We build cleaning machines and want a ride-on industrial floor sweeper, battery driven, for warehouses and car parks. Our customers now sweep these with walk-behind machines and lose too many hours.

1. Volume is 300 a year. It is a middle-priced product: cost matters, but so does a long life in hire fleets.
2. Floors are dry, level concrete or asphalt, with the odd wet patch.
3. The main broom sweeps at least 600 mm in one pass. It follows the floor and its own wear without adjustment, and lifts at least 25 mm for travel.
4. Drives for two side brooms are fitted, each raised by hand from the driver's place. Dealers add the brooms; the sizes below are without them.
5. Speed is 5 to 7 km/h, with three hours of sweeping on a charge.
6. It is at most 1.6 m long, passes a 1.0 m doorway and makes a U-turn in a 2.5 m aisle.
7. With batteries it weighs at most 500 kg, for our dealers' tail lifts.
8. It holds 60 litres of dirt and is emptied without tools.
9. Dust is drawn through the panel filter we stock, 300 x 625 x 50 mm. The driver cleans it from the seat, and it is changed without tools.
10. It runs on 24 V from the 6 V, 240 Ah blocks we stock (244 x 190 x 275 mm over the poles, 32 kg), with chargers up to 30 A.
11. The driver weighs up to 110 kg. The machine stops if he leaves the seat, and then holds still by itself.
12. Working the main broom's lift takes at most 100 N. Nothing bends under 500 N on a pedal or 150 N on anything worked by hand.
13. We have a general metal shop with cutting, forming, machining, welding and painting. Regular suppliers cover castings, extrusions, plastics, rubber, springs, wiring and standard drives.

# The design

**What the aisle and the doorway decide**

The U-turn is the hardest size. With a wheelbase of 1,015 mm and one steered front wheel at 70 degrees of lock, the turning centre lies 1,015 / tan 70 = 369 mm from the middle. The front corner then sweeps a radius of 1.39 m and the rear corner 0.84 m, so the turn needs 2.23 m. At 60 degrees it would need 2.58 m and fail. Four wheels with car-type steering, at 50 degrees on the inner wheel, need well over 3 m. So I take three wheels, with the rear pair driven through a differential.

Width comes from the batteries. Four blocks side by side take 766 mm, and the rear tyres bring the machine to 897 mm.

**Broom in the middle, dirt ahead of it**

The 700 mm broom lies between the axles and throws forward over a 52 degree ramp into the dirt container. One container across the machine would have to be drawn out about 700 mm to one side with the whole load. Two drawers, each 352 mm deep, come out left and right with half the load each. A latch bar turned 35 degrees frees each drawer.

The drawers can't grow forward, because the front tyre comes within 7 mm of them as it steers. They enclose about 36 litres. Reaching 60 by length alone would add some 160 mm and break the 1.6 m limit. So the front wheel, column and seat must move 142 mm forward, and the drawers become 10 mm taller as well as longer: 704 x (142 x 217 + 385 x 10) mm³ = 24 litres more.

**A broom that sinks as it wears**

The broom hangs on two arms 260 mm long. One belt straight from the motor won't do: the distance between shafts would change by 50 mm from the raised broom to a worn one. I put a countershaft on the arms' swing axis, so both belts keep their length. The pulleys give 2,800 x 50/180 x 70/100 = 544 rpm.

The arms follow the broom from 280 mm diameter down to about 195. Raised, a new broom clears the floor by 260 x (sin 22.6 - sin 14.3) = 36 mm.

The lift lever is a 3 mm leaf of spring steel. Bent 5 mm sideways, it passes a tooth in its gate and springs straight again, and the broom floats. Pushed forward, it rides up the tooth's ramp and snaps home, so no separate latch is needed. A counter-spring carries about a third of the broom's weight.

**One motor for broom and fan**

The 400 W sweep motor has two shaft ends: one drives the belt, the other the fan at 2,800 rpm. A second motor would add cost and a circuit. The price of sharing is that the fan runs whenever the broom does, so a butterfly valve shuts off the air on wet patches.

Air rises from the drawers through the filter. A vibrator on a bridge stands on the filter, between a foam gasket and rubber buffers, so it shakes the filter and not the chassis. A sloping chute returns the dust to the drawers.

**Steering head and brakes**

A chain from 11 to 34 teeth cuts the steering effort to about a third, with 1.2 turns from lock to lock. The fork's moment bends the 4 mm deck around the head's four screws. Making the whole deck 8 mm would add some 33 kg, so an 8 mm plate lies only over the steering head, welded between two ribs.

The pedal works a drum brake in the front wheel. The gearmotor's spring-applied brake holds the rear axle whenever the machine stands.

**The driver sits on the lid**

Batteries and filter both come out upward, so the hood carries the seat and tips 50 degrees. Side doors would mean drawing a 625 mm filter out past belts and levers. The ABS skin is only clamped between the seat and two 30 x 30 x 2 steel rails, which carry the driver. With 1,200 N all on the rear seat bolts, each rail sees 600 x 122 x 488 / 610 = 58.6 Nm, or about 56 MPa at the drilled section.

A driver who brakes with 500 N also pushes the seat back. A 16 mm square tube behind the front panel takes the hinges' pull to the body's corners.

**What 300 a year pays for**

Chassis, drawers and housings are S235 sheet and plate, laser cut, bent, welded and powder coated. This needs no tools of its own, only holes clear of bends and room for the torch. Bearing-unit holes are drilled in line after welding.

Hood, column shells and dashboard are vacuum formed from ABS. An injection mould for a skin 1,021 mm long won't pay at this volume. Forming asks for draft and round corners, and thins the hood's 6 mm sheet to about 4.2.

Hubs, pulleys and stepped shafts are turned; plain shafts are sawn from bar. Motors, gearmotor, wheels, seat, bearings, belts, broom, filter and electrics are bought.

**Order of assembly**

1. Weld and coat the chassis.
2. Fit the floor plates, switchgear, gearmotor and half-shafts.
3. Fit the broom arms, countershaft and drawers.
4. Lower in motor and fan as one unit; add belts, hose and lift lever.
5. Fit the steering, fork, brake pedal and side drives.
6. Slide the broom in from the left; add filter, shaker and lid.
7. Fit batteries, covers, rear wheels, column shells, accelerator and dashboard, then the hood, the seat and last the steering wheel.

**Check against the brief**

- **Volume and price (1):** the processes suit 300 a year; not costed, which must be done before release. A long life in hire fleets isn't shown: that of bearings, belts and welds must be worked out.
- **Floors (2):** met for level floors, with the valve for wet patches. At 6.2 km/h, 400 W gives 233 N; with an assumed 100 N of rolling drag, that leaves a continuous slope of only about 2.5%.
- **Main broom (3):** met, 700 mm wide for 600 and 36 mm of lift for 25. Floor pressure falls with wear, from an estimated 43 N to 35 N; to be tested.
- **Side brooms (4):** both drives are fitted, each with its own lift rod and T-handle. The handles stand about 360 mm ahead of the seat's front edge and well below it, so the driver's reach is to be tested.
- **Speed (5):** met. 126 rpm on 260 mm tyres is 6.2 km/h, between 5 and 7.
- **Three hours (5):** to be tested. All motors at their rated 1,020 W and 75% efficiency use 4.1 of 5.76 kWh. That draws 57 A, at which the blocks give less; their supplier must state how much.
- **Size (6):** met, 1,453 x 897 mm against 1,600 x 1,000, and a 2.23 m turn against 2.5. The seat's back makes it 1,300 mm high.
- **Mass (7):** met, 415 kg of 500.
- **Dirt (8):** emptying without tools is met. Capacity is missed: about 36 litres enclosed, and less in use, since the drawers are open toward the broom. With the larger drawers it is 1,595 mm long, encloses 60 litres and, on a wheelbase of 1,157 mm, turns in 2.44 m. In use these too hold less than 60, so they must become taller still, under a raised bumper, by an amount to be worked out from the slope at which dirt lies; how much stays in them is then to be tested.
- **Dust (9):** the filter fits, is shaken from the dashboard and comes out after two wing nuts, the lid and the shaker's bridge. Dust control is to be tested; the drawers have no seals and must get them.
- **Power (10):** met, with four blocks and a 40 A charging circuit for chargers up to 30 A.
- **Driver (11):** met by calculation for the hood rails, at 56 MPa against a yield of 235. The seat switch drops the contactor without the controller, and the axle brake then holds.
- **Lift effort (12):** estimated at 55 N; to be tested.
- **Abuse loads (12):** 150 N fore and aft at the lever's tip puts 150 x 167 / 98 = 256 MPa in its spring-steel neck. The same push sideways, and both pedals, the steering wheel, rods, knobs and drawer handles, are to be tested. Sideways the neck sees 150 x 167 / 21 = 1,193 MPa, so the spring supplier must harden the leaf to a yield of at least 1,400 MPa.
- **Shop (13):** met, except that zinc plating and blackening must be bought in.

Weak spots remain. At full lock and full speed a turn would ask for 1.72² / 0.369 = 8 m/s², so the driver must slow down; nothing does it for him. A steering-angle sensor must make the controller cut the speed, to a third at full lock, which leaves 8 / 3² = 0.9 m/s². With a locked front wheel I estimate 230 MPa around the steering head, close to yield, and this needs a test. The deck and its 8 mm plate must be S355 instead of S235, for 355 / 230 = 1.5 against yield. There is no emergency-stop button, only the key, and the battery connector lies under the hood. An emergency switch in the battery's main lead must be within the driver's reach. The broom must be raised before the hood is opened, or the hood strikes its lever; the hood's window must be lengthened to clear it. Belts and fan can be touched once the hood is open or a side cover is off. The motor belt needs a screwed guard and the fan's outlet a grille; the side covers already need a tool.

None of these changes is in the model that follows yet, nor are the larger drawers and the hardened lever. All of them hold up its release.

design.py (build123d, millimetres) builds the pieces and their assembly, and ends with product, the parts list, where each made piece names the folder of its shop programs. Its other words: bodies: what moves as one, the first standing still; joins: how the copies of a body hold; joints: a tree, each at 0 in the pose drawn; stops: copies that meet at the end of a range; loops: pins that close a linkage; couples: gears, screws, belts and cables; rolls: how it runs on the floor; springs: their two ends; cables: drawn only; order: each copy with the way it comes from, and how far; show: about six seconds of the product at work; along: threaded on before the wire is fixed; prop: only held or worked on; carries: the load of its use; yearly: how many are made in a year; spec: the ratings, loads, sizes and flows of such a product. Part 1 of 5:

FILE: design.py
"""Ride-on floor sweeper, 24 V, as shipped without its side brooms. +x is forward, -y the driver's right."""
from functools import cache
from math import asin, atan2, cos, degrees, dist, pi, radians, sin, tan

from build123d import *
from build123d.topology import topo_explore_connected_faces

# Stock
SKIN, SHEET, PLATE, HEAVY, BRAKE_T, CROWN_T, SPROCKET_T, LABEL_T, GASKET_T, SEAL_T = 2, 3, 4, 6, 8, 10, 5, 1, 20, 8
PIVOT_HOLE, PIVOT_SEAT, PIVOT_GAP = 8.3, 6.2, 0.5  # a 4 mm lever on an 8 x 5 shoulder screw, whose M6 end goes through a lug
LEAF_HOLE = 6.4  # ISO 273 fine, for M6
THROUGH_BOX = (6.6, 12.5)  # an M6 screw clamps one wall of a tube, and its head or spacer passes the other
KEYWAY = {5: (3, 2.3), 6: (3.5, 2.8)}  # DIN 6885: depth in the shaft and in the hub
PITCH = {4: 0.7, 5: 0.8, 6: 1, 8: 1.25, 12: 1, 16: 2, 20: 1.5}

# Chassis
LENGTH, WIDTH, DECK = 1453, 897, 400
BUMPER_Y, BUMPER_H, BUMPER_T, CORNER, SEAM_Y = 435, 80, 12, 36, -340
DECK_X, DECK_Y, UNDER, APRON = LENGTH / 2 - BUMPER_T, BUMPER_Y - BUMPER_T, DECK - PLATE, DECK - BUMPER_H - 1
WALL_Y, WALL_Z, BULKHEAD_X = 356, 65, -158  # the broom chamber
WALL_OUT, TAIL_X = WALL_Y + PLATE, SKIN - DECK_X
BAY, BAY_STEP, SKIRT_X = (170, 471), (186, 268), 466  # the drawers' opening in each side
COVER_Z, TAIL_Z, SKIRT_Z = 58, 215, 228
COVER_SCREW, COVER_LUG, SKIRT_SCREW = (-668, 266), (388, 305), (640, 273)
FLAP_Z, FLAP_R, SIDE_FLAP_X, SIDE_STRIP, STRIP_HOLES = 73, 2, 6, 106, (-40, 40)
FLAP_HOLES = {"side": [s * SIDE_STRIP + x for s in (-1, 1) for x in STRIP_HOLES], "rear": (-315, -105, 105, 315), "drawer": (-150, 0, 150)}
GROMMET, CABLE_HOLES = 32, [(-335, -170), (-150, -388), (658, 100), (662, -222)]
LOOM_X, LOOM_Y, LOOM_Z, EYE_X, RIB_Y, RIB_Z, BRACE_X = 685, -400, 374, (120, 400), (56, 158), 330, 66

# Body and hood; the hood's sizes run along and above its sloping rim
BODY_X, BODY_Y, SLOPE = (-660, 332), 412, 10.5
HOOD = Pos(338, 0, 695) * Rot(0, SLOPE, 0)
HOOD_L, HOOD_Y, HOOD_WALL, HOOD_FLAT, HOOD_TOP, HOOD_OPEN = 1021, 416, 4.2, 50, 170, 50  # the wall is what is left of 6 mm sheet
WINDOW = [(-35, -382, 8), (-35, -215, 8), (-180, -215, 8), (-180, -352, 8), (-232, -352, 8), (-232, -382, 8)]
NOTCH_Y, NOTCH_W, NOTCH_H, NOTCH_R = 168, 74, 23, 5
HANDLE_HOLES = [(-760, -240), (-630, -240)]
SEAT_LEAD, SEAT_LEAD_HOLE = -380, 16  # for the seat switch
HINGE, HINGE_STOP, HINGE_ANGLE = (-2, 10), 36, 196
HINGE_BEAM, HINGE_BEAM_TOP, MITRE, LUG_TOE = 16, 652.5, 8, 7  # the beam's mitres clear the front panel's bends; a lug's toe reaches down behind it
HINGE_BEAM_L, MITRE_L = 2 * (BODY_Y - 2 * SKIN), HINGE_BEAM * tan(radians(MITRE))
TUBE, RAIL_Y, RAIL_S, SEAT_BOLTS = 30, 170, (-637, -30), (-490, -130)
RAIL_H = HOOD_FLAT - HOOD_WALL - TUBE
BEAM, BEAM_AT, PROP_AT, PROP_Y, PROP_L, CROSS_S = 40, (-612, -25), (-515, -55), 372, 440, (-287, -530)
OUTRIGGER_Y, STOP_DROP, AIR_HOLE = 390, 25, 4.5  # the outrigger ends beyond the prop's lean
VENT = [(-548, 792, 6), (-305, 752, 40), (-252, 612, 6), (-515, 650, 150)]

# Wheels: 3.00-4 behind, 3.00-5 in front
AXLE_X, REAR_R, FORK_X, FRONT_R, TYRE_W, FRONT_BEAD = -430, 130, 585, 140, 76, 63.5
SHAFT, SHAFT_GROUND, UNIT_BOLT, UNIT_T, UNIT_H = 20, 19.96, 35.5, 7, 22  # oval flange bearing unit 004
GEARBOX_Y, GEARBOX_BOLTS = (100, 220), [(a, b) for a in (-45, 45) for b in (-45, 45)]
HUB_Y, HUB_L, AXLE_D = WALL_OUT + UNIT_H, 52, 25
SHAFT_TIP = HUB_Y + HUB_L - 0.5  # the end screw draws hub and bearing against the half-shaft's shoulder
HALF_SHAFTS = (SHAFT_TIP + GEARBOX_Y[0] + 45, SHAFT_TIP - GEARBOX_Y[1] + 45)

# Steering; the column's sizes run along its shaft from the universal joint
PINION_X, JOINT_Z, RAKE, LOCK = 660, 445, 18, 70
COLUMN = Pos(PINION_X, 0, JOINT_Z) * Rot(0, -RAKE, 0)
SEAM, BACK, WAIST, CHEST, SHELL_WALL, DRAFT = -38, -67.6, 166, 216, 3.1, 5  # the wall is what forming leaves of the sheet
SHELL_TOP, DASH_TOP, DASH_U, DASH_LEAN, WHEEL_HUB, WHEEL_RIM, WHEEL_R = 448, 506, (-71, 113), 6, 614, 687, 165
SHELL_FOOT, SHELL_U, SHELL_SCREWS, BACK_SCREWS = (DECK + 5, DECK + 1), -17, (0, 135, 265, 434), [(y, w) for y in (-90, 90) for w in (60, 380)]
DASH_SCREW, SOCKET_AT, HORN_AT, DASH_LEAD = (115, 464), (-115, 150), (-80, 330), (60, 60)
DASH_UNITS, PANEL_HOLE, BELLOWS_HOLE, SHELL_HOLE = [(35, 45), (35, 75), (35, 105), (-35, 70), (-25, -140), (35, -70)], 20.2, 24, 5.5  # the key, fourth
FORK_Y, CROWN_Z, CHAIN_Z, HEAD_Z, HEAD_D, HEAD_PCD = 65, 288, 308, 322, 98, 39
HEAD_PLATE_L, HEAD_PLATE_T, HEAD_PLATE_HOLE, HEAD_SLIDE = 104, 8, 42, 1.5
HEAD_L = UNDER - HEAD_PLATE_T - HEAD_Z
CHAIN, TEETH, STEER, STEM_L, STEM_PCD = 9.525, (11, 34), 16, 96.5, 28  # chain 06B, 3/8 x 7/32 inch
SLEEVE_D, SLEEVE_L, SLEEVE_Z, SLEEVE_W, YOKE_PIN, PINION_PIN = 32, 60, 348.5, 420, 25, 335
STEER_L, PINION_L = WHEEL_HUB + 35 - 16, JOINT_Z - 16 - CHAIN_Z
STEER_KEY, BUSH_D, LOCK_HOLE, END_TAP = STEER_L - 17, 20, 9.96, 18

# Main broom and its drive
PIVOT, ARM, RAISED, ARM_Y, BROOM_R, BROOM_L = (-225, 240), 260, -14.3, 366.5, 140, 700
ARM_OUT, WORN = ARM_Y + HEAVY, -33.5  # the arms follow the broom's wear from 280 down to 195
TIE, TIE_BAR, TIE_HOLES, ARM_EYE, BROOM_PIN, BROOM_HOLE, ANVIL_HOLE = (25, -80), (40, 15), (-11, 11), (185, 30), 330, 6.1, 16
HUB_NOSE, DRIVE_D, DRIVE_PCD, IDLE_SCREWS, DOOR_SCREWS = 304, 42, 27, [(45, -118), (100, -75)], [(-98, 300), (136, 302)]
MOTOR_Z, MOTOR_Y, MOTOR_FOOT, MOTOR_FEET = 533, 138, 63, [(a, b) for a in (-63, 63) for b in (210, 290)]
PULLEYS = {"motor": 50, "large": 180, "small": 70, "broom": 100}  # pitch diameters for Z belts: 2800 rpm gives 544
BELT_Y, RIM_W, PULLEY_W, PULLEY_SCREW, SPACER, SPACER_TUBE = 390, 14, 30, 23, 26.5, (12, 1.8)  # the set screw stands where a tap's chuck clears the rim
IDLER_D, ARM_IDLER, ARM_SLOT, MOTOR_IDLER, WALL_SLOT = 50, (125, -35), (-60, -14), (128, -54), (-82, -32)  # along and across each belt
SHAFT_END, MOTOR_END, SHORT_SPACER = BELT_Y - RIM_W / 2 + PULLEY_W, BELT_Y + RIM_W / 2, SPACER + WALL_OUT - ARM_OUT
LEVER_AT, LEVER_SCREWS, LEVER_BEND, LEVER_TIP, LEVER_EYE, LEVER_HOOK = (154, 577), [(30, -20), (30, 6)], (63, 201), (128, 311), (-170, 12), (74, 6)
CRANK_Y, LEVER_W, LEVER_SWING, LEVER_DOWN, LEVER_FLEX, NOTCH = ARM_OUT - PLATE, 25, (-0.7, 21), 9, 2.2, 5  # a new broom meets the floor at LEVER_DOWN
NECK_W, NECK, GATE_TOOTH, FLOAT_GAP, HOOK_STEP = 14, (150, 182), (2, 35), 2.5, 12  # the lever's neck in the gate; the land and ramp angle of the gate's tooth
LEVER_Y, BOSS_D, BOSS_L, SPIGOT = CRANK_Y - SHEET, 36, BODY_Y - SKIN - ARM_OUT - 0.1, (12, PLATE + 0.2)
GATE = Pos(BODY_X[1] - SKIN, 0, 690) * Rot(0, 22, 0)
GATE_SCREWS, KNOB_AT, KNOB_TRAVEL = [(-316, 665), (-226, 665)], (-141, -290), 34

# Air
FILTER, FILTER_X, FILTER_Z, HOUSING_H, LUG_HOLE, NUT_H = (300, 625, 50), 155, 414, 202, 10.5, 5.2
HOUSING_X, HOUSING_Y = FILTER[0] / 2 + 1 + SKIN, FILTER[1] / 2 + 1 + SKIN
STUD_Y, LID_Z, BACK_X = HOUSING_Y + LUG_HOLE, DECK + HOUSING_H + NUT_H, FILTER_X - HOUSING_X
BRIDGE_Y, BRIDGE_H, BRIDGE_BUFFER, SHAKER_FEET, GLAND_AT = 308, 125, 285, 48, (-55, -100)
FOOT_L, FOOT_H, BUFFER_SOCKET = FILTER[0] - 2, 20, (34, 22)  # the socket's outside and bore
HOSE, HOSE_Y, VALVE_X, SPIGOT_L, VALVE_HOLES, CABLE_LUG = 90, -110, -42, 101, (-20, 20), 60
FAN_R, BLADES, BLADE_TAB, FAN_SEAT, SCROLL_R, SCROLL_AT, SCROLL_W = 95, 8, (50, 80), 25, 117, (8, -10), 64
FAN_T, FAN_W = SHEET, 52  # the disc, and the width over disc and blades
FAN_BOLTS = [(a, b) for a in (-32, 32) for b in (-32, 32)]
FAN_Y = MOTOR_Y - SHEET - SCROLL_W - SKIN

# Drawers
DRAWER = [(198, 118), (198, 75), (415, 75), (445, 190), (445, 302)]
DRAWER_W, LIP, RAIL_Z, LATCH_AT, LATCH_STOP, LATCH_TURN = 352, 12, 286, (295, 195), (40, 58), 35  # lips of unlike height keep each drawer to its side
HANDLE_D, HANDLE_FLATS, LATCH_SLOT, WAVE_GAP = 12, 9.7, 10.2, 0.7  # the inner nut clamps the latch bar against the flats' shoulder
LATCH_SEAT, GUIDE_W, GUIDE_GAP, FLARE = -PLATE - WAVE_GAP, 21, 4, (30, 20)  # the flare's length and angle
RAMP_AT, RAMP_ANGLE, RAMP_L, CHUTE_AT, CHUTE_X = (193, 121), 52, 70, (194, 229), 27

ROD_D, ROD_X, ROD_Y, ROD_Z, DROP, LINK, HANGER_X, LINK_Z, WEB = 12, 655, 305, (222, 588), 55, 140, 490, (250, 315), -45
LINK_SHIM, LINK_GAP = 0.5, 0.25  # shim rings, picked at assembly, leave each link 0.5 of side play at most, so that it stays in its limit switch's range
LINK_TILT = degrees(asin(DROP / 2 / LINK))
CARRIER_X, CARRIER_Z, SIDE_MOTOR_X, SENSOR_AT, DETENT, SIDE_LEAN = HANGER_X + LINK * cos(radians(LINK_TILT)), (235, 372), 595, (540, 240), 1, 5
SIDE_DRIVE_AT = Pos(SIDE_MOTOR_X, 0, CARRIER_Z[0]) * Rot(0, SIDE_LEAN, 0)  # leans, so that only the broom's front sweeps
ROD_PINS = (CARRIER_Z[1] - PLATE - 2, CARRIER_Z[1] + 2.5, DECK + DROP + 2, 572)

# Pedals
BRAKE_AT, BRAKE_Y, BRAKE_TURN, PAD_AT, PAD_TILT = (560, 428), 228, 22, (66, 92), 42
BRAKE_MID, BRAKE_LUG_Y = BRAKE_Y + BRAKE_T / 2, BRAKE_Y + BRAKE_T + 1.8
TAIL_W, TAIL_SPRING, TAIL_CABLE, STOP_X = 30, (18, -50), (20, -78), 606
DRUM_CABLE, SHEATH_END = Pos(FORK_X + 95, 55, FRONT_R - 10) * Rot(-10, 0, 0), 75  # from the tip of the drum's arm, the cable leans away from the tyre
RATCHET_R, TOOTH_H, TOOTH_STEP, RATCHET, BITE = 100, 2.4, 2, range(9, 22, 2), 267  # the pedal's angles at its teeth, and where the catch meets them
PARK_AT, PARK_SPRING, PARK_ARM, PARK_TURN, PARKED, PULL_AT, PULL = (500, 334), -18, 46, 10, 15.3, (35, 145), 8
SPRINGS, LUG_H = {"pedal": (13, 1.6), "catch": (13, 1.2), "lever": (18, 1.8)}, 18  # outside and wire
FLOOR, PEDAL_AT, PEDAL_HOLES = DECK + SHEET, (548, -238), (-24, 58)
FLOOR_HOLES = [(x, s * y) for s in (-1, 1) for x, y in [(375, 60), (375, 330), (590, 380)]]

# Electrics
BATTERY, BATTERY_X, BATTERY_Y = (244, 190, 250), -530, (-288, -96, 96, 288)
BAR, BAR_X, PLUG_AT = 25, -565, (-320, -80)
CABLE_BEND, CABLE_RISE, STUD_Z = 4.5, 40, DECK + 60  # a bend's radius in diameters, and how far a cable rises from its terminal
FENCE_Y, FENCE_H = BATTERY_Y[-1] + BATTERY[1] / 2 + 5, BATTERY[2] + BAR - SKIN - SCROLL_W  # the bar is screwed down on two of the fan's spacers
BOXES = {"controller": (-290, -290, 170), "contactor": (-110, -340, 60), "charge fuse": (-110, -250, 60), "control fuse": (-110, -205, 60)}  # x, y, length

CUT, KEEP, SIDES, LOW = Mode.SUBTRACT, Mode.INTERSECT, (-1, 1), (Align.CENTER, Align.CENTER, Align.MIN)
UP, DOWN, FORE, AFT, LEFT, RIGHT = (0, 0, 1), (0, 0, -1), (1, 0, 0), (-1, 0, 0), (0, 1, 0), (0, -1, 0)


# ---- Places

def polar(r, angle, about=(0, 0)):
    return about[0] + r * cos(radians(angle)), about[1] + r * sin(radians(angle))


def plus(a, b):
    return a[0] + b[0], a[1] + b[1]


def heading(a, b):
    return degrees(atan2(b[1] - a[1], b[0] - a[0]))


def ring(r, count, start=0):
    return [polar(r, start + 360 * k / count) for k in range(count)]


def on_arm(point):
    return polar(dist(point, (0, 0)), heading((0, 0), point) + RAISED, PIVOT)


def spot(place, x=0, y=0, z=0):
    return tuple((place * Pos(x, y, z)).position)


def at(point, axis):
    return Plane(point, z_dir=axis).location


def across(way, xz, y, turn=0):
    """A piece whose axis points to the left (1) or right (-1)."""
    return Pos(xz[0], y, xz[1]) * Rot(0, -turn, 0) * Rot(-90 * way, 0, 0)


def upright(side, y, t, xz=(0, 0), turn=0):
    """A plate drawn in side view that stands from y to y + t out from the middle."""
    return across(-1, xz, y + t if side > 0 else -y, turn)


def transverse(x):
    """A plate drawn in front view that stands from x forward."""
    return Plane.YZ.offset(x).location


def xz(point, y=0):
    return point[0], y, point[1]


def slope(edge, angle):
    """A plate across the chamber that runs aft from its front edge, and rises forward by angle."""
    return Pos(xz(edge)) * Rot(0, -angle, 0)


def rim_z(x):
    return spot(HOOD)[2] + (spot(HOOD)[0] - x) * tan(radians(SLOPE)) - 3


def flank(side, w):
    """A screw's place on the front shell's drafted flank."""
    y = (WAIST if w < 300 else CHEST) - (SHELL_U - SEAM) * tan(radians(DRAFT))
    return at((SHELL_U, side * y, w), (sin(radians(DRAFT)), side * cos(radians(DRAFT)), 0))


def dash_face(end, y):
    """A screw's place on the dashboard's front (1) or back (-1)."""
    u = DASH_U[end > 0] - end * (DASH_SCREW[1] - SHELL_TOP) * tan(radians(DASH_LEAN))
    return at((u, y, DASH_SCREW[1]), (end * cos(radians(DASH_LEAN)), 0, sin(radians(DASH_LEAN))))


BROOM_AT, MOTOR_AT, AXLE_AT, LIFT_EYE = on_arm((ARM, 0)), (PIVOT[0], MOTOR_Z), (AXLE_X, REAR_R), plus(LEVER_AT, LEVER_EYE)
WALL_IDLER, STEM_SCREWS = plus(PIVOT, MOTOR_IDLER[::-1]), [polar(STEM_PCD, a) for a in (-80, 0, 80)]
HEAD_SCREWS = [(FORK_X + x, y) for x, y in ring(HEAD_PCD, 4, 45)]
FAN_SCREWS = [polar(SCROLL_R + 6.5, a, SCROLL_AT) for a in (135, 225, 315)]
PEDAL_SCREWS = [(PEDAL_AT[0] + x, PEDAL_AT[1]) for x in PEDAL_HOLES]
BOX_SCREWS = [(x + s * (length / 2 + 9), y) for x, y, length in BOXES.values() for s in SIDES]
PLUG_SCREWS, DRIVE_SCREWS = [(s * 10.5, -30) for s in SIDES], ring(DRIVE_PCD, 4, 45)
RAMP, CHUTE = slope(RAMP_AT, RAMP_ANGLE), slope(CHUTE_AT, -45)
BLADE = Pos(*LEVER_SCREWS[1]) * Rot(0, 0, heading(LEVER_SCREWS[1], LEVER_BEND))  # the lever's free length runs along x
CATCH, (HOOK_X, HOOK_Z) = upright(1, BRAKE_Y, BRAKE_T, PARK_AT, -PARK_TURN), plus(LEVER_AT, LEVER_HOOK)
CATCH_EYE, PEDAL_EYE = spot(CATCH, PARK_SPRING, 0, BRAKE_T / 2), xz(plus(BRAKE_AT, TAIL_SPRING), BRAKE_MID)
SPRING_EYES = {"pedal": (PEDAL_EYE, (PEDAL_EYE[0] + 100, *PEDAL_EYE[1:])), "catch": (CATCH_EYE, (*CATCH_EYE[:2], UNDER - LUG_H)),
               "lever": tuple((HOOK_X, -CRANK_Y - PLATE / 2, z) for z in (HOOK_Z, DECK + LUG_H))}
CABLE_Z = (BRAKE_AT[1] + TAIL_CABLE[1], PARK_AT[1] - PARK_ARM)


# ---- Sketch features

def outline(points):
    """A face from corners (x, y) or (x, y, radius)."""
    face = Face(Wire.make_polygon([p[:2] for p in points]))
    for x, y, *r in points:
        if r and r[0]:
            face = face.fillet_2d(r[0], [face.vertices().sort_by_distance((x, y, 0))[0]])
    return face


def shape(points, mode=Mode.ADD):
    add(outline(points), mode=mode)


def panel(x0, x1, y0, y1, r=0):
    return [(x0, y0, r), (x1, y0, r), (x1, y1, r), (x0, y1, r)]


def discs(d, *points, mode=Mode.ADD):
    with Locations(*points):
        Circle(d / 2, mode=mode)


def holes(d, *points):
    discs(d, *points, mode=CUT)


def bar(a, b, width, mode=Mode.ADD):
    with Locations(((a[0] + b[0]) / 2, (a[1] + b[1]) / 2)):
        SlotCenterToCenter(dist(a, b), width, rotation=heading(a, b), mode=mode)


def arc_bar(r, start, span, width, mode=Mode.ADD):
    SlotArc(Edge.make_circle(r, start_angle=start, end_angle=start + span), width, mode=mode)


def strip(points, t, r=None):
    """The section of a bent sheet: one face runs through points, the metal lies to its left, r is the inside radius."""
    r, p = r or t, [complex(*q) for q in points]
    way, near, far = [(b - a) / abs(b - a) for a, b in zip(p, p[1:])], [], []
    for q, a, b in zip(p, way[:1] + way, way + way[-1:]):
        turn, o = round((b / a).imag, 6), q + t * 1j * (a + b) / (1 + (b / a).real)
        near.append((q.real, q.imag, turn and r + t * (turn > 0)))
        far.append((o.real, o.imag, turn and r + t * (turn < 0)))
    shape(near + far[::-1])


def sprocket(teeth):
    r = CHAIN / 2 / sin(pi / teeth)
    Circle(r + 2.2)
    with PolarLocations(r, teeth):
        shape([(-3.25 / sin(radians(23)), 0, 3.25), *[polar(14, a, (-3.25 / sin(radians(23)), 0)) for a in (-23, 23)]], CUT)  # gaps for 6.35 rollers


# ---- Solid features

def post(d, z0, z1, *points, mode=Mode.ADD):
    with Locations(*[(x, y, z0) for x, y in points or [(0, 0)]]):
        Cylinder(d / 2, z1 - z0, align=LOW, mode=mode)


def block(x0, x1, y0, y1, z0, z1, r=0, mode=Mode.ADD):
    extrude(Pos(0, 0, z0) * outline(panel(x0, x1, y0, y1, r)), z1 - z0, dir=UP, mode=mode)


def hexagon(flats, z0, z1, xy=(0, 0), mode=Mode.ADD):
    extrude(Pos(*xy, z0) * outline(ring(flats / 3 ** 0.5, 6)), z1 - z0, dir=UP, mode=mode)


def turned(profile, mode=Mode.ADD):
    revolve(Plane.XZ * outline(profile), Axis.Z, mode=mode)


def drill(d, depth, *places):
    """Through holes, centred on their places."""
    with Locations(*places):
        Cylinder(d / 2, depth, mode=CUT)


def blind(d, depth, *places, tap=True):
    """Blind holes down from their places, with the run-out that a tap or reamer needs and the drill's point."""
    r, end = (d - (PITCH[d] if tap else 0.3)) / 2, depth + (3 * PITCH[d] if tap else 0.5)
    hole = Solid.revolve(Plane.XZ * outline([(0, 0), (d / 2, 0), (d / 2, -depth), (r, -depth), (r, -end), (0, -end - 0.6 * r)]), 360, Axis.Z)
    add([place * hole for place in places], mode=CUT)


def keyed_bore(d, key, z0, z1):
    """A bore with its keyway to DIN 6885."""
    post(d, z0, z1, mode=CUT)
    block(0, d / 2 + KEYWAY[key][1], -key / 2, key / 2, z0, z1, mode=CUT)


def keyseat(d, key, length, z):
    with BuildSketch(Plane.YZ.offset(d / 2 - KEYWAY[key][0])) as seat:
        bar((0, z - (length - key) / 2), (0, z + (length - key) / 2), key)
    extrude(seat.sketch, d, mode=CUT)


def cut_tube(d, wall, length):
    with BuildPart() as p:
        turned(panel(d / 2 - wall, d / 2, 0, length))
    return p.part

def cut_box(size, wall, length, drilled=(), bores=()):
    """bores: the holes' sizes in the wall toward +x and in the other."""
    with BuildPart() as p:
        block(-size / 2, size / 2, -size / 2, size / 2, 0, length, 2 * wall)
        block(wall - size / 2, size / 2 - wall, wall - size / 2, size / 2 - wall, 0, length, wall, CUT)
        for d, side in zip(bores, (1, -1)):
            drill(d, size / 2, *[at((side * size / 2, 0, z), FORE) for z in drilled])
    return p.part


def cut_plate(corners, t, d=0, points=()):
    with BuildPart() as p:
        with BuildSketch():
            shape(corners)
            if points:
                holes(d, *points)
        extrude(amount=t)
    return p.part


# ---- Chassis

def make_bumper():
    x = LENGTH / 2
    with BuildPart() as p:
        with BuildSketch():
            strip([(x, SEAM_Y + 0.5), (x, BUMPER_Y), (-x, BUMPER_Y), (-x, -BUMPER_Y), (x, -BUMPER_Y), (x, SEAM_Y - 0.5)], BUMPER_T, CORNER)
        extrude(amount=BUMPER_H)
    return p.part


def head_slots():  # the steering head slides to tighten its chain
    for x, y in HEAD_SCREWS:
        bar((x - HEAD_SLIDE, y), (x + HEAD_SLIDE, y), 9, CUT)


def make_deck():
    x, reach = BRAKE_AT[0], (BRAKE_AT[1] - UNDER) * tan(radians(BRAKE_TURN / 2)) + TAIL_W / 2 / cos(radians(BRAKE_TURN / 2))
    with BuildPart() as p:
        with BuildSketch():
            RectangleRounded(2 * DECK_X, 2 * DECK_Y, CORNER)
            shape(panel(FILTER_X - 128, FILTER_X + 128, -290, 290, 10), CUT)  # dust rises to the filter
            bar((PIVOT[0] - 62, BELT_Y), (PIVOT[0] + 62, BELT_Y), 22, CUT)  # belt
            bar((-52, -ARM_OUT - 2.5), (-8, -ARM_OUT - 2.5), 12, CUT)  # lift link
            shape(panel(x - reach, x + reach, BRAKE_Y - 3, BRAKE_LUG_Y), CUT)  # its ends stop the brake pedal
            for s in SIDES:
                bar((ROD_X, s * ROD_Y), (ROD_X + 3, s * ROD_Y), ROD_D + 3, CUT)
            head_slots()
            holes(SLEEVE_D + 0.3, (PINION_X, 0))
            holes(GROMMET, *CABLE_HOLES)
            holes(6.6, *PEDAL_SCREWS)
            holes(4, *FLOOR_HOLES, *BOX_SCREWS, *[plus(PLUG_AT, xy) for xy in PLUG_SCREWS])
        extrude(amount=PLATE)
    return p.part


def make_deck_rib():  # each side of the steering head, and under each flange of the column post
    return cut_plate(panel(BAY[1], DECK_X, RIB_Z, UNDER), PLATE, GROMMET, [(LOOM_X, LOOM_Z)])


def make_head_plate():  # doubles the deck over the steering head, and takes the fork's moment to the ribs
    with BuildPart() as p:
        with BuildSketch():
            shape(panel(FORK_X - HEAD_PLATE_L / 2, FORK_X + HEAD_PLATE_L / 2, -RIB_Y[0], RIB_Y[0]))
            holes(HEAD_PLATE_HOLE, (FORK_X, 0))
            head_slots()
        extrude(amount=HEAD_PLATE_T)
    return p.part


def make_sleeve_plate():  # holds the foot of the pinion's sleeve between the ribs
    return cut_plate(panel(PINION_X - 22, DECK_X, -RIB_Y[0], RIB_Y[0]), PLATE, SLEEVE_D + 0.3, [(PINION_X, 0)])


def make_axle_brace():  # ties the side walls and the gearbox hanger to the deck, ahead of the axle and behind it
    half = [(GEARBOX_Y[1] - 5, UNDER - 50, 40), (GEARBOX_Y[1] - 5, 200, 20), (WALL_Y - 25, 80, 10), (WALL_Y, 80, 0), (WALL_Y, UNDER, 0)]
    return cut_plate(half + [(-y, z, r) for y, z, r in half[::-1]], SHEET)


def make_cable_eye():
    return cut_plate([(-22, -22, 10), (22, -22, 10), (38, UNDER - LOOM_Z), (-22, UNDER - LOOM_Z)], PLATE, GROMMET, [(0, 0)])


def make_side_wall(door=False):  # the left one opens for the broom
    x, z = on_arm(TIE)
    with BuildPart() as p:
        with BuildSketch():
            shape([(TAIL_X + PLATE, UNDER), (TAIL_X + PLATE, TAIL_Z), (-550, TAIL_Z, 20), (-505, WALL_Z, 20), (BAY_STEP[0], WALL_Z), (*BAY_STEP, 2), (BAY[0], BAY_STEP[1], 2),
                   (BAY[0], APRON, 2), (BAY[1], APRON), (BAY[1], UNDER)])
            shape(panel(x - 52, x + 28, z - 20, z + 25, 5), CUT)
            holes(30, AXLE_AT, PIVOT)
            holes(9, *[polar(s * UNIT_BOLT, turn, unit) for unit, turn in [(AXLE_AT, 0), (PIVOT, 90)] for s in SIDES])
            if door:
                bar(BROOM_AT, (BROOM_AT[0] - 5, BROOM_R), 2 * BROOM_R + 4, CUT)
                holes(8, *DOOR_SCREWS)
                bar(*[(PIVOT[0] + end, WALL_IDLER[1]) for end in WALL_SLOT], 8.5, CUT)
            else:
                with Locations(PIVOT):
                    arc_bar(ARM, WORN, RAISED - WORN + 1, DRIVE_D + 6, CUT)
                holes(4, *[(SIDE_FLAP_X + x, FLAP_Z) for x in FLAP_HOLES["side"]])
        extrude(amount=PLATE)
    return p.part


def make_broom_door():  # comes away with the idle arm
    rear, front, top = BULKHEAD_X + PLATE, BAY[0] + 6, DECK - BUMPER_H - 0.5
    with BuildPart() as p:
        with BuildSketch():
            shape([(rear, WALL_Z, 3), (front, WALL_Z, 3), (front, 250, 10), (158, 268, 10), (158, top, 5), (-128, top, 5), (-128, 100, 10), (rear, 88, 5)])
            with Locations(PIVOT):
                arc_bar(ARM, WORN, RAISED - WORN + 1, SHAFT + 6, CUT)
            holes(9, *DOOR_SCREWS)
            holes(4, *[(SIDE_FLAP_X + x, FLAP_Z) for x in FLAP_HOLES["side"]])
        extrude(amount=PLATE)
    return p.part


def make_bulkhead():
    return cut_plate(panel(-WALL_Y, WALL_Y, WALL_Z, UNDER), SHEET, 4, [(y, FLAP_Z) for y in FLAP_HOLES["rear"]])


def make_rear_skirt():
    y = DECK_Y - SKIN
    with BuildPart() as p:
        with BuildSketch(Plane.XY.offset(TAIL_Z)):
            strip([(-635, y), (TAIL_X, y), (TAIL_X, -y), (-635, -y)], PLATE, CORNER - PLATE)
        extrude(amount=UNDER - TAIL_Z)
        drill(4, 2 * BUMPER_Y, across(1, COVER_SCREW, 0))
    return p.part


def make_front_skirt():
    with BuildPart() as p:
        with BuildSketch(Plane.XY.offset(SKIRT_Z)):
            strip([(SKIRT_X, -DECK_Y), (DECK_X, -DECK_Y), (DECK_X, DECK_Y), (SKIRT_X, DECK_Y)], SKIN, CORNER - SKIN)
        extrude(amount=APRON - SKIRT_Z)
        drill(5, 2 * BUMPER_Y, across(1, SKIRT_SCREW, 0))
    return p.part


def make_skirt_lug():
    return cut_plate([(-30, -30, 5), (30, -30, 5), (30, UNDER - SKIRT_SCREW[1]), (-30, UNDER - SKIRT_SCREW[1])], PLATE, 4, [(0, 0)])


def make_cover_lug():
    return cut_plate([(WALL_OUT - COVER_LUG[0], -14), (14, -14, 4), (14, 14, 4), (WALL_OUT - COVER_LUG[0], 14)], PLATE, 4, [(0, 0)])


def make_side_cover(side=-1):
    x = BAY[0] - 2
    with BuildPart() as p:
        with BuildSketch(Plane.XY.offset(APRON)):
            strip([(-688, side * DECK_Y), (x, side * DECK_Y), (x, side * (WALL_OUT + 9))][::-side], SKIN)
        extrude(amount=COVER_Z + 2 * SKIN - APRON)
        with BuildSketch(Plane.YZ.offset(x - 10)):  # a flange keeps fingers from the belt
            strip([(side * (WALL_OUT + 12), COVER_Z), (side * DECK_Y, COVER_Z), (side * DECK_Y, COVER_Z + 10)][::side], SKIN)
        extrude(amount=-455)
        if side < 0:  # the pulley of a worn broom sinks into this window
            block(-65, 45, -BELT_Y - 10, -BELT_Y + 10, COVER_Z, COVER_Z + SKIN, 3, CUT)
        with BuildSketch(Plane.XZ):
            discs(2 * REAR_R + 16, AXLE_AT)
            shape(panel(-700, AXLE_X, 0, TAIL_Z))
            discs(5, COVER_SCREW)
        extrude(amount=BUMPER_Y, both=True, mode=CUT)
        drill(5, 10, at((x, side * COVER_LUG[0], COVER_LUG[1]), FORE))
    return p.part


def make_runner():  # holds the guides of the drawers' lips
    return cut_plate(panel(-WALL_Y, WALL_Y, RAIL_Z - 2 * SHEET, UNDER), SHEET)


def make_guide():  # one lies under each lip and one over it; flared and tapered ends lead the drawer in
    (length, angle), y = FLARE, WALL_Y - FLARE[0]
    tip = polar(length, -angle, (y, 0))
    with BuildPart() as p:
        with BuildSketch(Plane.YZ):
            strip([tip, (y, 0), (-y, 0), (-tip[0], tip[1])], SHEET)
        extrude(amount=GUIDE_W)
        for s in SIDES:
            taper = outline([(GUIDE_W, s * 4), (GUIDE_W, s * length), (GUIDE_W - 10, s * length)])
            extrude(Pos(0, s * y) * Rot(-s * angle, 0, 0) * taper, 2 * SHEET, both=True, mode=CUT)
    return p.part


def baffle(length):
    """A plate from wall to wall, whose cut corners lead the drawers in."""
    half = [(0, WALL_Y - 25), (-14, WALL_Y), (-length, WALL_Y)]
    return half + [(x, -y) for x, y in half[::-1]]


RAMP_SCREWS = [(10 - RAMP_L, s * WALL_Y / 2 + y) for s in SIDES for y in FLAP_HOLES["drawer"]]


def make_ramp():  # with its flaps it leads the dirt from the floor over the drawers' sill
    return cut_plate(baffle(RAMP_L), PLATE, 4, RAMP_SCREWS)


def make_chute():  # shields the filter from the broom, and takes the shaken dust to the drawers
    return cut_plate(baffle((CHUTE_AT[0] - CHUTE_X) * 2 ** 0.5), SKIN)


FLAPS = {"side": (320, FLAP_Z - 4), "rear": (2 * WALL_Y - 12, FLAP_Z - 4), "drawer": (WALL_Y - 3, 79)}  # length and drop


def flap_outline(kind):
    length, drop = FLAPS[kind]
    corners = panel(-length / 2, length / 2, -drop, 11, FLAP_R)
    return corners[:3] + [(16, 11, FLAP_R), (10, 0, FLAP_R), (-36, 0, FLAP_R), (-42, 11, FLAP_R)] * (kind == "side") + corners[3:]  # notched for the broom's drive


def make_flap(kind):  # rubber, hung at its row of screws
    return cut_plate(flap_outline(kind), PLATE, 5, [(x, 0) for x in FLAP_HOLES[kind]])


def make_flap_strip(kind):
    half, row = (FLAPS[kind][0] / 2 - SIDE_STRIP, STRIP_HOLES) if kind == "side" else (FLAPS[kind][0] / 2, FLAP_HOLES[kind])
    return cut_plate(panel(-half, half, -8, 8, 3), SHEET, 5, [(x, 0) for x in row])


def make_floor_plate(side=-1):  # two halves close round the column
    half = [(BODY_X[1] + 5, 0.5, 0), (BODY_X[1] + 5, DECK_Y - 5, 5), (634, DECK_Y - 5, 5), (634, 178, 3), (598, 172, 5), (598, 45, 3), (545, 45, 10), (545, 0.5, 0)]
    with BuildPart() as p:
        with BuildSketch():
            shape([(x, side * y, r) for x, y, r in half][::-side])
            shape(panel(BRAKE_AT[0] - 36, BRAKE_AT[0] + 34, BRAKE_Y - 6, BRAKE_LUG_Y + 10, 3), CUT)
            holes(6.6, *PEDAL_SCREWS)
            holes(5, *FLOOR_HOLES)
        extrude(amount=SHEET)
    return p.part


# ---- Body and hood

def make_side_panel(lever=True):
    a, b = BODY_X
    with BuildSketch() as vent:
        with Locations(*[(x, 700) for x in range(-562, -240, 17)]):
            Rectangle(10, 300, rotation=-20)
        shape(VENT, KEEP)
    with BuildPart() as p:
        with BuildSketch():
            shape([(a, DECK), (b, DECK), (b, rim_z(b)), (a, rim_z(a))])
            add([f for f in vent.faces() if f.area > 100], mode=CUT)
            if lever:
                holes(6.6, LEVER_AT)
        extrude(amount=SKIN)
    return p.part


def make_end_panel(front=True):
    y = BODY_Y - SKIN
    with BuildPart() as p:
        with BuildSketch():
            strip([(-20, -y), (0, -y), (0, y), (-20, y)], SKIN)
        extrude(amount=round(rim_z(BODY_X[1] if front else BODY_X[0] + 20)) - DECK)
        if front:
            drill(6.6, 10, *[at((0, y, z - DECK), FORE) for y, z in GATE_SCREWS])
    return p.part


def make_rating_plate():
    return cut_plate(panel(-375, -268, 573, 619, 2), LABEL_T)


def storey(s0, s1, y, r, h):
    return Pos(0, 0, h) * outline(panel(s0, s1, -y, y, r))


@cache
def hood_form():
    """The hood's outside, run on below its rim."""
    with BuildPart() as p:
        loft([storey(inset - HOOD_L, -inset, HOOD_Y - inset, 0, h) for inset, h in [(26, -20), (28, 24), (110, 200)]], ruled=True)
        offset(amount=27)
        with BuildSketch(Plane.XZ):
            shape([(-1100, -15), (10, -15), (10, HOOD_FLAT), (-240, HOOD_FLAT), (-379, 152, 30), (-560, HOOD_TOP, 1000), (-1100, HOOD_TOP)])
        extrude(amount=WIDTH, both=True, mode=KEEP)
        loft([storey(-545, 100, 250, 50, HOOD_FLAT), storey(-585, 100, 285, 85, 190)], mode=CUT)  # seat well
        loft([storey(-940, -625, 178, 58, HOOD_TOP - 2), storey(-922, -643, 160, 40, HOOD_TOP + 13)])  # rim of the tray
        loft([storey(-880, -685, 118, 20, 125), storey(-895, -670, 133, 35, 190)], mode=CUT)  # tray
        normals = lambda e: [Face(f).normal_at(e @ 0.5) for f in topo_explore_connected_faces(e, p.part)]
        fillet([e for e in p.edges() if (e @ 0.5).Z > 0 and Vector.get_angle(*normals(e)) > 5], 12)
    return p.part


def make_hood():
    with BuildPart() as p:
        add(hood_form())
        offset(amount=-HOOD_WALL, openings=p.faces().sort_by(Axis.Z)[0])
        split(bisect_by=Plane.XY)
        with BuildSketch():
            shape(WINDOW)
        extrude(amount=HOOD_FLAT + 2, mode=CUT)
        with BuildSketch(Plane.YZ):
            for s in SIDES:
                shape(panel(s * NOTCH_Y - NOTCH_W / 2, s * NOTCH_Y + NOTCH_W / 2, -10, NOTCH_H, NOTCH_R))
        extrude(amount=10, both=True, mode=CUT)
        drill(9, 20, *[Pos(x, s * RAIL_Y, HOOD_FLAT) for x in SEAT_BOLTS for s in SIDES])
        drill(6.6, 20, *[Pos(*xy, HOOD_TOP) for xy in HANDLE_HOLES])
        drill(SEAT_LEAD_HOLE, 20, Pos(SEAT_LEAD, 0, HOOD_FLAT))
    return p.part


def make_hood_rail():
    return cut_box(TUBE, SKIN, RAIL_S[1] - RAIL_S[0], [RAIL_S[1] - s for s in SEAT_BOLTS], (9, 20))


def make_hood_cross():  # a vent lets its air out in welding and stoving
    return cut_box(TUBE, SKIN, 2 * RAIL_Y - TUBE, [RAIL_Y - TUBE / 2], (AIR_HOLE,))


def make_hood_outrigger():  # the prop stands under it, beside the filter
    return cut_box(TUBE, SKIN, OUTRIGGER_Y - RAIL_Y - TUBE / 2)


def make_prop_stop():  # welded on the outrigger's end, which it vents; it hangs down beside the prop's fork, so that this can't slip off
    half = TUBE / 2 + 5
    return cut_plate(panel(-half, half, -TUBE / 2 - STOP_DROP, half, 5), SHEET, AIR_HOLE, [(0, 0)])


def make_beam():
    return cut_box(BEAM, SHEET, 2 * (BODY_Y - SKIN), [BODY_Y - SKIN + s * RAIL_Y for s in SIDES], (8,))


def make_hinge_tongue():  # its slot ends the hood's swing
    with BuildPart() as p:
        with BuildSketch():
            Circle(9)
            shape([(0, 8), (-30, 14), (-30, 32, 3), (-100, 32, 3), (-100, 8, 3), (-52, 2, 5), polar(56, 215) + (30,), polar(52, 267) + (8,), (-9, -8), (0, -8)])
            holes(PIVOT_HOLE, (0, 0))
            arc_bar(HINGE_STOP, HINGE_ANGLE - 4, HOOD_OPEN + 4, PIVOT_HOLE, CUT)
        extrude(amount=PLATE)
    return p.part


def make_hinge_beam():  # welded to the front panel and both its flanges, it takes the seat's push and the hood's stop to the body's corners
    half = HINGE_BEAM / 2
    with BuildPart() as p:
        add(cut_box(HINGE_BEAM, SKIN, HINGE_BEAM_L))
        with BuildSketch(Plane.XZ):
            shape([(-half, 0), (half, MITRE_L), (half, HINGE_BEAM_L - MITRE_L), (-half, HINGE_BEAM_L)])
        extrude(amount=HINGE_BEAM, both=True, mode=KEEP)
    return p.part


def make_hinge_lug():
    x, _, z = spot(HOOD, HINGE[0], 0, HINGE[1])
    wall, top = BODY_X[1] - SKIN - x, HINGE_BEAM_TOP - z
    back, foot = wall - HINGE_BEAM, top - HINGE_BEAM + SKIN
    with BuildPart() as p:
        with BuildSketch():
            Circle(9)
            shape([(0, 8), (-52, 12, 8), (-52, -20, 8), (back - LUG_TOE, -45, 10), (back - LUG_TOE, foot, 3), (back, foot), (back, top), (wall, top), (wall, -8), (0, -8)])
            holes(PIVOT_SEAT, (0, 0), polar(HINGE_STOP, HINGE_ANGLE - SLOPE))
        extrude(amount=PLATE)
    return p.part


def make_prop():  # its heel rests under the beam; the hood frame meets its long finger and settles into the fork
    fork = [(-45, -10, 5), (-30, -22, 5), (12, -22, 4), (12, -10, 0), (-15, -10, 0), (-15, 22, 0), (-5, 22, 0), (-5, 32, 3), (-30, 32, 5), (-55, 10, 5)]
    heel = BEAM_AT[0] - PROP_AT[0]
    return cut_plate([(heel, -10, 4), *[(PROP_L + x, y, r) for x, y, r in fork], (heel, 10, 4)], PLATE, PIVOT_HOLE, [(0, 0)])


def make_prop_lug():
    s = BEAM_AT[0] + BEAM / 2 - PROP_AT[0]
    return cut_plate([(s, -14), (16, -14, 8), (16, 16, 8), (s + 12, 44), (s, 44)], PLATE, PIVOT_SEAT, [(0, 0)])


# ---- Column

def ease(w, start, end):
    k = min(max((w - start) / (end - start), 0), 1)
    return k ** 3 * (10 - 15 * k + 6 * k * k)


@cache
def shell_form(front):
    """The outside of a column shell, run on past its seam and both ends: a waist, a brow and a chest."""
    rows = []
    for w in range(-75, 480, 15):
        y, lean = WAIST + (CHEST - WAIST) * ease(w, 290, 430), tan(radians(DRAFT))
        brow = 18 * ease(w, 285, 335)
        nose = 33 + 0.06 * w - 14 * (1 - ease(w, -140, 40)) + 32 * ease(w, 280, 460) + brow
        corner, r = nose - 3 - (7 + brow) * (1 - ease(w, 330, 450)), 18 + 24 * ease(w, 290, 440)
        half = [(SEAM - 12, y + 12 * lean, 0), (corner, y - (corner - SEAM) * lean, r)] if front else [(SEAM + 12, y + 4, 0), (BACK, y - (SEAM - BACK) / 3, 18)]
        rows.append(Pos(0, 0, w) * outline([(u, -v, r) for u, v, r in half] + [(nose, 0, 400)] * front + half[::-1]))
    return Solid.make_loft([row.outer_wire() for row in rows])

def make_shell(front=True):
    with BuildPart() as p:
        add(shell_form(front))
        offset(amount=-SHELL_WALL, mode=CUT)
        block(*((SEAM, 200) if front else (-200, SEAM - 0.5)), -300, 300, -100, SHELL_TOP - 0.5, mode=KEEP)
        split(bisect_by=Plane(COLUMN.inverse() * Pos(0, 0, SHELL_FOOT[front])))
        if front:
            drill(SHELL_HOLE, 20, *[flank(s, w) for s in SIDES for w in SHELL_SCREWS])
        else:
            drill(SHELL_HOLE, 20, *[at((BACK, y, w), AFT) for y, w in BACK_SCREWS])
            drill(PANEL_HOLE, 20, at((BACK, *SOCKET_AT), AFT))
    return p.part


@cache
def dash_form():
    (back, front), y = DASH_U, CHEST + 2
    with BuildPart() as p:
        with BuildSketch(Plane.XY.offset(SHELL_TOP)):
            shape([(back, -y, 30), (front, -y, 55), (front, y, 55), (back, y, 30)])
        extrude(amount=DASH_TOP - SHELL_TOP, taper=DASH_LEAN)
        extrude(p.faces().sort_by(Axis.Z)[0], 12, taper=-DASH_LEAN)
        fillet(p.edges().group_by(Axis.Z)[-1], 8)
    return p.part


def make_dashboard():
    with BuildPart() as p:
        add(dash_form())
        offset(amount=-SHELL_WALL, openings=p.faces().sort_by(Axis.Z)[0])
        split(bisect_by=Plane.XY.offset(SHELL_TOP))
        drill(BELLOWS_HOLE, 20, Pos(0, 0, DASH_TOP))
        drill(PANEL_HOLE, 20, *[Pos(*xy, DASH_TOP) for xy in DASH_UNITS])
        drill(12.5, 20, Pos(*PULL_AT, DASH_TOP))
        drill(SHELL_HOLE, 20, *[dash_face(e, s * DASH_SCREW[0]) for e in SIDES for s in SIDES])
    return p.part


def wings(y, u):
    """A channel whose flanges lie inside the front shell's flanks."""
    inner = lambda v: y - SHELL_WALL / cos(radians(DRAFT)) - (v - SEAM) * tan(radians(DRAFT))
    return [(SHELL_U + 11, inner(SHELL_U + 11)), (u, inner(u)), (u, -inner(u)), (SHELL_U + 11, -inner(SHELL_U + 11))]


def make_column_post():
    foot = lambda u: (DECK - JOINT_Z) / cos(radians(RAKE)) - u * tan(radians(RAKE))
    with BuildPart() as p:
        with BuildSketch(Plane.XY.offset(-50)):
            strip(wings(WAIST, SEAM), PLATE)
        extrude(amount=SHELL_TOP + 51)
        with BuildSketch(Plane.XZ):
            shape([(-50, foot(SEAM)), (SEAM + 9, foot(SEAM)), (SEAM + 14, foot(SEAM + 14)), (0, foot(0)), (0, -60), (-50, -60)])
        extrude(amount=CHEST, both=True, mode=CUT)
        drill(4, 20, *[flank(s, w) for s in SIDES for w in SHELL_SCREWS[:3]])
        drill(6.6, 20, at((SEAM, *HORN_AT), AFT))
        drill(GROMMET, 20, at((SEAM, *SOCKET_AT), AFT))
    return p.part


STAND_OFF = (12, SEAM - BACK - SHELL_WALL)


def make_stand_off():
    with BuildPart() as p:
        post(STAND_OFF[0], 0, STAND_OFF[1])
        blind(4, 10, Pos(0, 0, STAND_OFF[1]))
    return p.part


def make_shell_bracket():
    with BuildPart() as p:
        with BuildSketch(Plane.XY.offset(SHELL_SCREWS[3] - 11)):
            strip(wings(CHEST, SEAM - PLATE), PLATE)
        extrude(amount=22)
        drill(4, 20, *[flank(s, SHELL_SCREWS[3]) for s in SIDES])
    return p.part


def make_dash_plate():
    u = lambda end, w: DASH_U[end > 0] - end * ((w - SHELL_TOP) * tan(radians(DASH_LEAN)) + SHELL_WALL / cos(radians(DASH_LEAN)))
    with BuildPart() as p:
        with BuildSketch(Plane.XZ):
            strip([(u(e, w), w) for e, w in [(-1, SHELL_TOP + 28), (-1, SHELL_TOP + 1), (1, SHELL_TOP + 1), (1, SHELL_TOP + 28)]], PLATE)
        extrude(amount=DASH_SCREW[0] + 15, both=True)
        drill(SLEEVE_D + 0.3, 20, Pos(0, 0, SHELL_TOP))
        drill(GROMMET, 20, Pos(*DASH_LEAD, SHELL_TOP))
        drill(4, 20, *[dash_face(e, s * DASH_SCREW[0]) for e in SIDES for s in SIDES])
    return p.part


# ---- Steering and brake, mostly

def make_sleeve():
    return cut_tube(SLEEVE_D, (SLEEVE_D - BUSH_D) / 2, SLEEVE_L)


def make_steering_shaft():
    with BuildPart() as p:
        post(STEER, 0, STEER_L)
        drill(5, 30, at((0, 0, YOKE_PIN - 16), LEFT))
        keyseat(STEER, 5, 20, STEER_KEY)
        blind(6, 16, Pos(0, 0, STEER_L))
    return p.part


def make_pinion_shaft():
    with BuildPart() as p:
        post(STEER, 0, PINION_L)
        drill(5, 30, *[at((0, 0, z - CHAIN_Z), FORE) for z in (PINION_PIN, JOINT_Z - YOKE_PIN)])
    return p.part


def make_fork_leg():
    top = CROWN_Z - FRONT_R
    with BuildPart() as p:
        with BuildSketch():
            shape([(-35, top), (-35, 100), (-24, -24, 20), (24, -24, 20), (35, 100), (35, top)])
            holes(16.5, (0, 0))
            holes(6.6, (0, 38))
        extrude(amount=HEAVY)
    return p.part


def make_fork_crown():
    y = FORK_Y + 2 * HEAVY
    return cut_plate(panel(-38, 38, -y, y, 4), CROWN_T, 30.3, [(0, 0)])


# Seats for bearings 6007 and 6006: k5 on the stem, N7 in the head
STEM = [(0, 0), (15, 0), (15, CROWN_T), (35, CROWN_T), (35, 20), (20.5, 20), (20.5, 34), (17.505, 34), (17.505, 49), (17.25, 49.5), (17.25, 84), (15.005, 84),
        (15.005, STEM_L - 1), (14.5, STEM_L), (0, STEM_L)]
HEAD = [(30.99, 0), (HEAD_D / 2, 0), (HEAD_D / 2, HEAD_L), (27.49, HEAD_L), (27.49, 49.8), (24, 49.8), (24, 14), (30.99, 14)]


def make_fork_stem():
    with BuildPart() as p:
        turned(STEM)
        blind(8, END_TAP, Pos(0, 0, STEM_L))
        post(6, CROWN_T, 20, *STEM_SCREWS, mode=CUT)
    return p.part


def make_steering_head():
    with BuildPart() as p:
        turned(HEAD)
        blind(8, 16, *[Pos(*xy, HEAD_L) for xy in ring(HEAD_PCD, 4, 45)])
        blind(LOCK_HOLE, 16.5, at((-HEAD_PCD, 0, 0), DOWN), tap=False)
    return p.part


def make_fork_sprocket():
    with BuildPart() as p:
        with BuildSketch():
            sprocket(TEETH[1])
            holes(41.2, (0, 0))
            holes(6.6, *STEM_SCREWS)
            arc_bar(HEAD_PCD, 180 - LOCK, 2 * LOCK, 10.3, CUT)  # its ends are the steering locks
        extrude(amount=SPROCKET_T)
    return p.part


def tooth(angle):
    """The tip and root of a ratchet tooth's undercut face."""
    return [polar(RATCHET_R, angle + 0.15), polar(RATCHET_R - TOOTH_H, angle)]


def make_brake_lever():  # its tail ends in the parking ratchet
    lean, side = 270 + BRAKE_TURN / 2, degrees(asin(TAIL_W / 2 / RATCHET_R))
    teeth = [corner for turn in RATCHET for corner in tooth(BITE + turn)]
    with BuildPart() as p:
        with BuildSketch():
            Circle(26)
            shape([polar(TAIL_W / 2, lean - 90), polar(RATCHET_R, lean - side), *teeth, polar(RATCHET_R - TOOTH_H, lean + side), polar(TAIL_W / 2, lean + 90)])
            shape([(-8, 12), polar(-20, PAD_TILT, PAD_AT), polar(20, PAD_TILT, PAD_AT), plus(PAD_AT, (24, 0)), (20, -8)])
            holes(PIVOT_HOLE, (0, 0))
            holes(6, TAIL_SPRING, TAIL_CABLE)
        extrude(amount=BRAKE_T)
    return p.part


def make_brake_pad():
    with BuildPart() as p:
        with BuildSketch():
            RectangleRounded(56, 70, 8)
            for x in (-16, 0, 16):
                for s in SIDES:
                    bar((x, s * 12), (x, s * 26), 5, CUT)
        extrude(amount=PLATE)
    return p.part


def make_brake_lug():
    x, z = BRAKE_AT
    return cut_plate([(x - 30, DECK), (x + 26, DECK), (x + 22, z + 14, 10), (x - 22, z + 14, 10)], PLATE, PIVOT_SEAT, [BRAKE_AT])


def make_catch_lug():  # tapped first; the welding jig holds it by that hole
    x, z = PARK_AT
    return cut_plate([(x - 10, UNDER), (x - 10, z - 11, 8), (x + 12, z - 11, 8), (x + 40, UNDER)], HEAVY, 6, [PARK_AT])


def make_parking_catch():  # the knob lifts its hook into the ratchet, and the pedal's pull keeps it there; a new push on the pedal lets its spring draw it out
    pedal = (BRAKE_AT[0] - PARK_AT[0], BRAKE_AT[1] - PARK_AT[1])
    gap = BITE + RATCHET[3] - PARKED
    root, tip = [Vector(plus(pedal, corner)) for corner in (tooth(gap)[1], tooth(gap + TOOTH_STEP)[0])]
    hook = [tuple(root + (tip - root) * share)[:2] for share in (0.15, 1.4)]
    clear = [polar(RATCHET_R + out, BITE + angle, pedal) for out, angle in [(3, -18), (2, -8), (1, 0.2), (3, 6)]]
    with BuildPart() as p:
        with BuildSketch():
            Circle(11)
            shape([(0, 10), *clear[:3], *hook, (*clear[3], 3), (63, -22, 5), (0, -18)])
            bar((0, 0), (PARK_SPRING, 0), 13)
            bar((0, 0), (0, -PARK_ARM), 15)
            holes(PIVOT_HOLE, (0, 0))
            holes(6, (PARK_SPRING, 0), (0, -PARK_ARM))
        extrude(amount=BRAKE_T)
    return p.part


def make_spring_lug():
    return cut_plate([(-6, LUG_H), (-6, -6, 5), (6, -6, 5), (6, 9, 2), (30, LUG_H - 5), (30, LUG_H)], PLATE, 4.5, [(0, 0)])


def make_cable_stop():  # takes the adjusters of both brake cables; the pedal's spring passes through it
    y, rib = BRAKE_MID, RIB_Y[1] + PLATE
    with BuildPart() as p:
        with BuildSketch():
            shape([(rib, UNDER), (rib, RIB_Z), (y - 12, CABLE_Z[1] - 10, 8), (y + 14, CABLE_Z[1] - 10, 8), (y + 14, UNDER)])
            holes(6, *[(y, z) for z in CABLE_Z])
            holes(18, (y, PEDAL_EYE[2]))
        extrude(amount=HEAVY)
    return p.part


def make_cable_lug():  # takes the adjuster of the valve's cable
    return cut_plate([(0, -24), (CABLE_LUG + 12, -10, 6), (CABLE_LUG + 12, 10, 6), (0, 10)], PLATE, 6, [(CABLE_LUG, 0)])


def spring_ends(name):
    """Where its hooks lie in their eyes."""
    a, b = map(Vector, SPRING_EYES[name])
    return [tuple(eye + (b - a).normalized() * shift) for eye, shift in [(a, 0.5), (b, -0.5)]]


def make_spring(name):
    (outer, wire), length = SPRINGS[name], dist(*spring_ends(name))
    r = (outer - wire) / 2
    with BuildPart() as p:
        turned(panel(r - wire / 2, outer / 2, r + 2, length - r - 2))
        with Locations((0, 0, r), (0, 0, length - r)):
            Torus(r, wire / 2 - 0.05, rotation=(90, 0, 0))  # hooks
        post(outer, 0, length, mode=KEEP)
    return p.part


# ---- Traction

def make_gearbox_hanger():
    with BuildPart() as p:
        with BuildSketch():
            shape([(-BRACE_X, -62, 12), (BRACE_X, -62, 12), (BRACE_X, UNDER - REAR_R), (-BRACE_X, UNDER - REAR_R)])
            shape(panel(-36, 36, 85, 230, 20), CUT)
            holes(40, (0, 0))
            holes(9, *GEARBOX_BOLTS)
        extrude(amount=HEAVY)
    return p.part


def make_shaft(profile, keys=(), key_l=0, pins=(), tapped=False):
    """profile: the corners of its outside from z = 0 on."""
    length = profile[-1][1]
    with BuildPart() as p:
        turned([(0, 0), *profile, (0, length)])
        for z in keys:
            keyseat(SHAFT, 6, key_l, z)
        if pins:
            drill(6, 30, *[at((0, 0, z), FORE) for z in pins])
        if tapped:
            blind(8, END_TAP, Pos(0, 0, length))
    return p.part


def half_shaft(length):
    shoulder = length - SHAFT_TIP + WALL_OUT + 1
    return dict(profile=[(SEAT, 0), (SEAT, 48, 1), (AXLE_D / 2, 48), (AXLE_D / 2, shoulder), (SEAT, shoulder, 1), (SEAT, length)], keys=(22, length - 25), key_l=30, tapped=True)
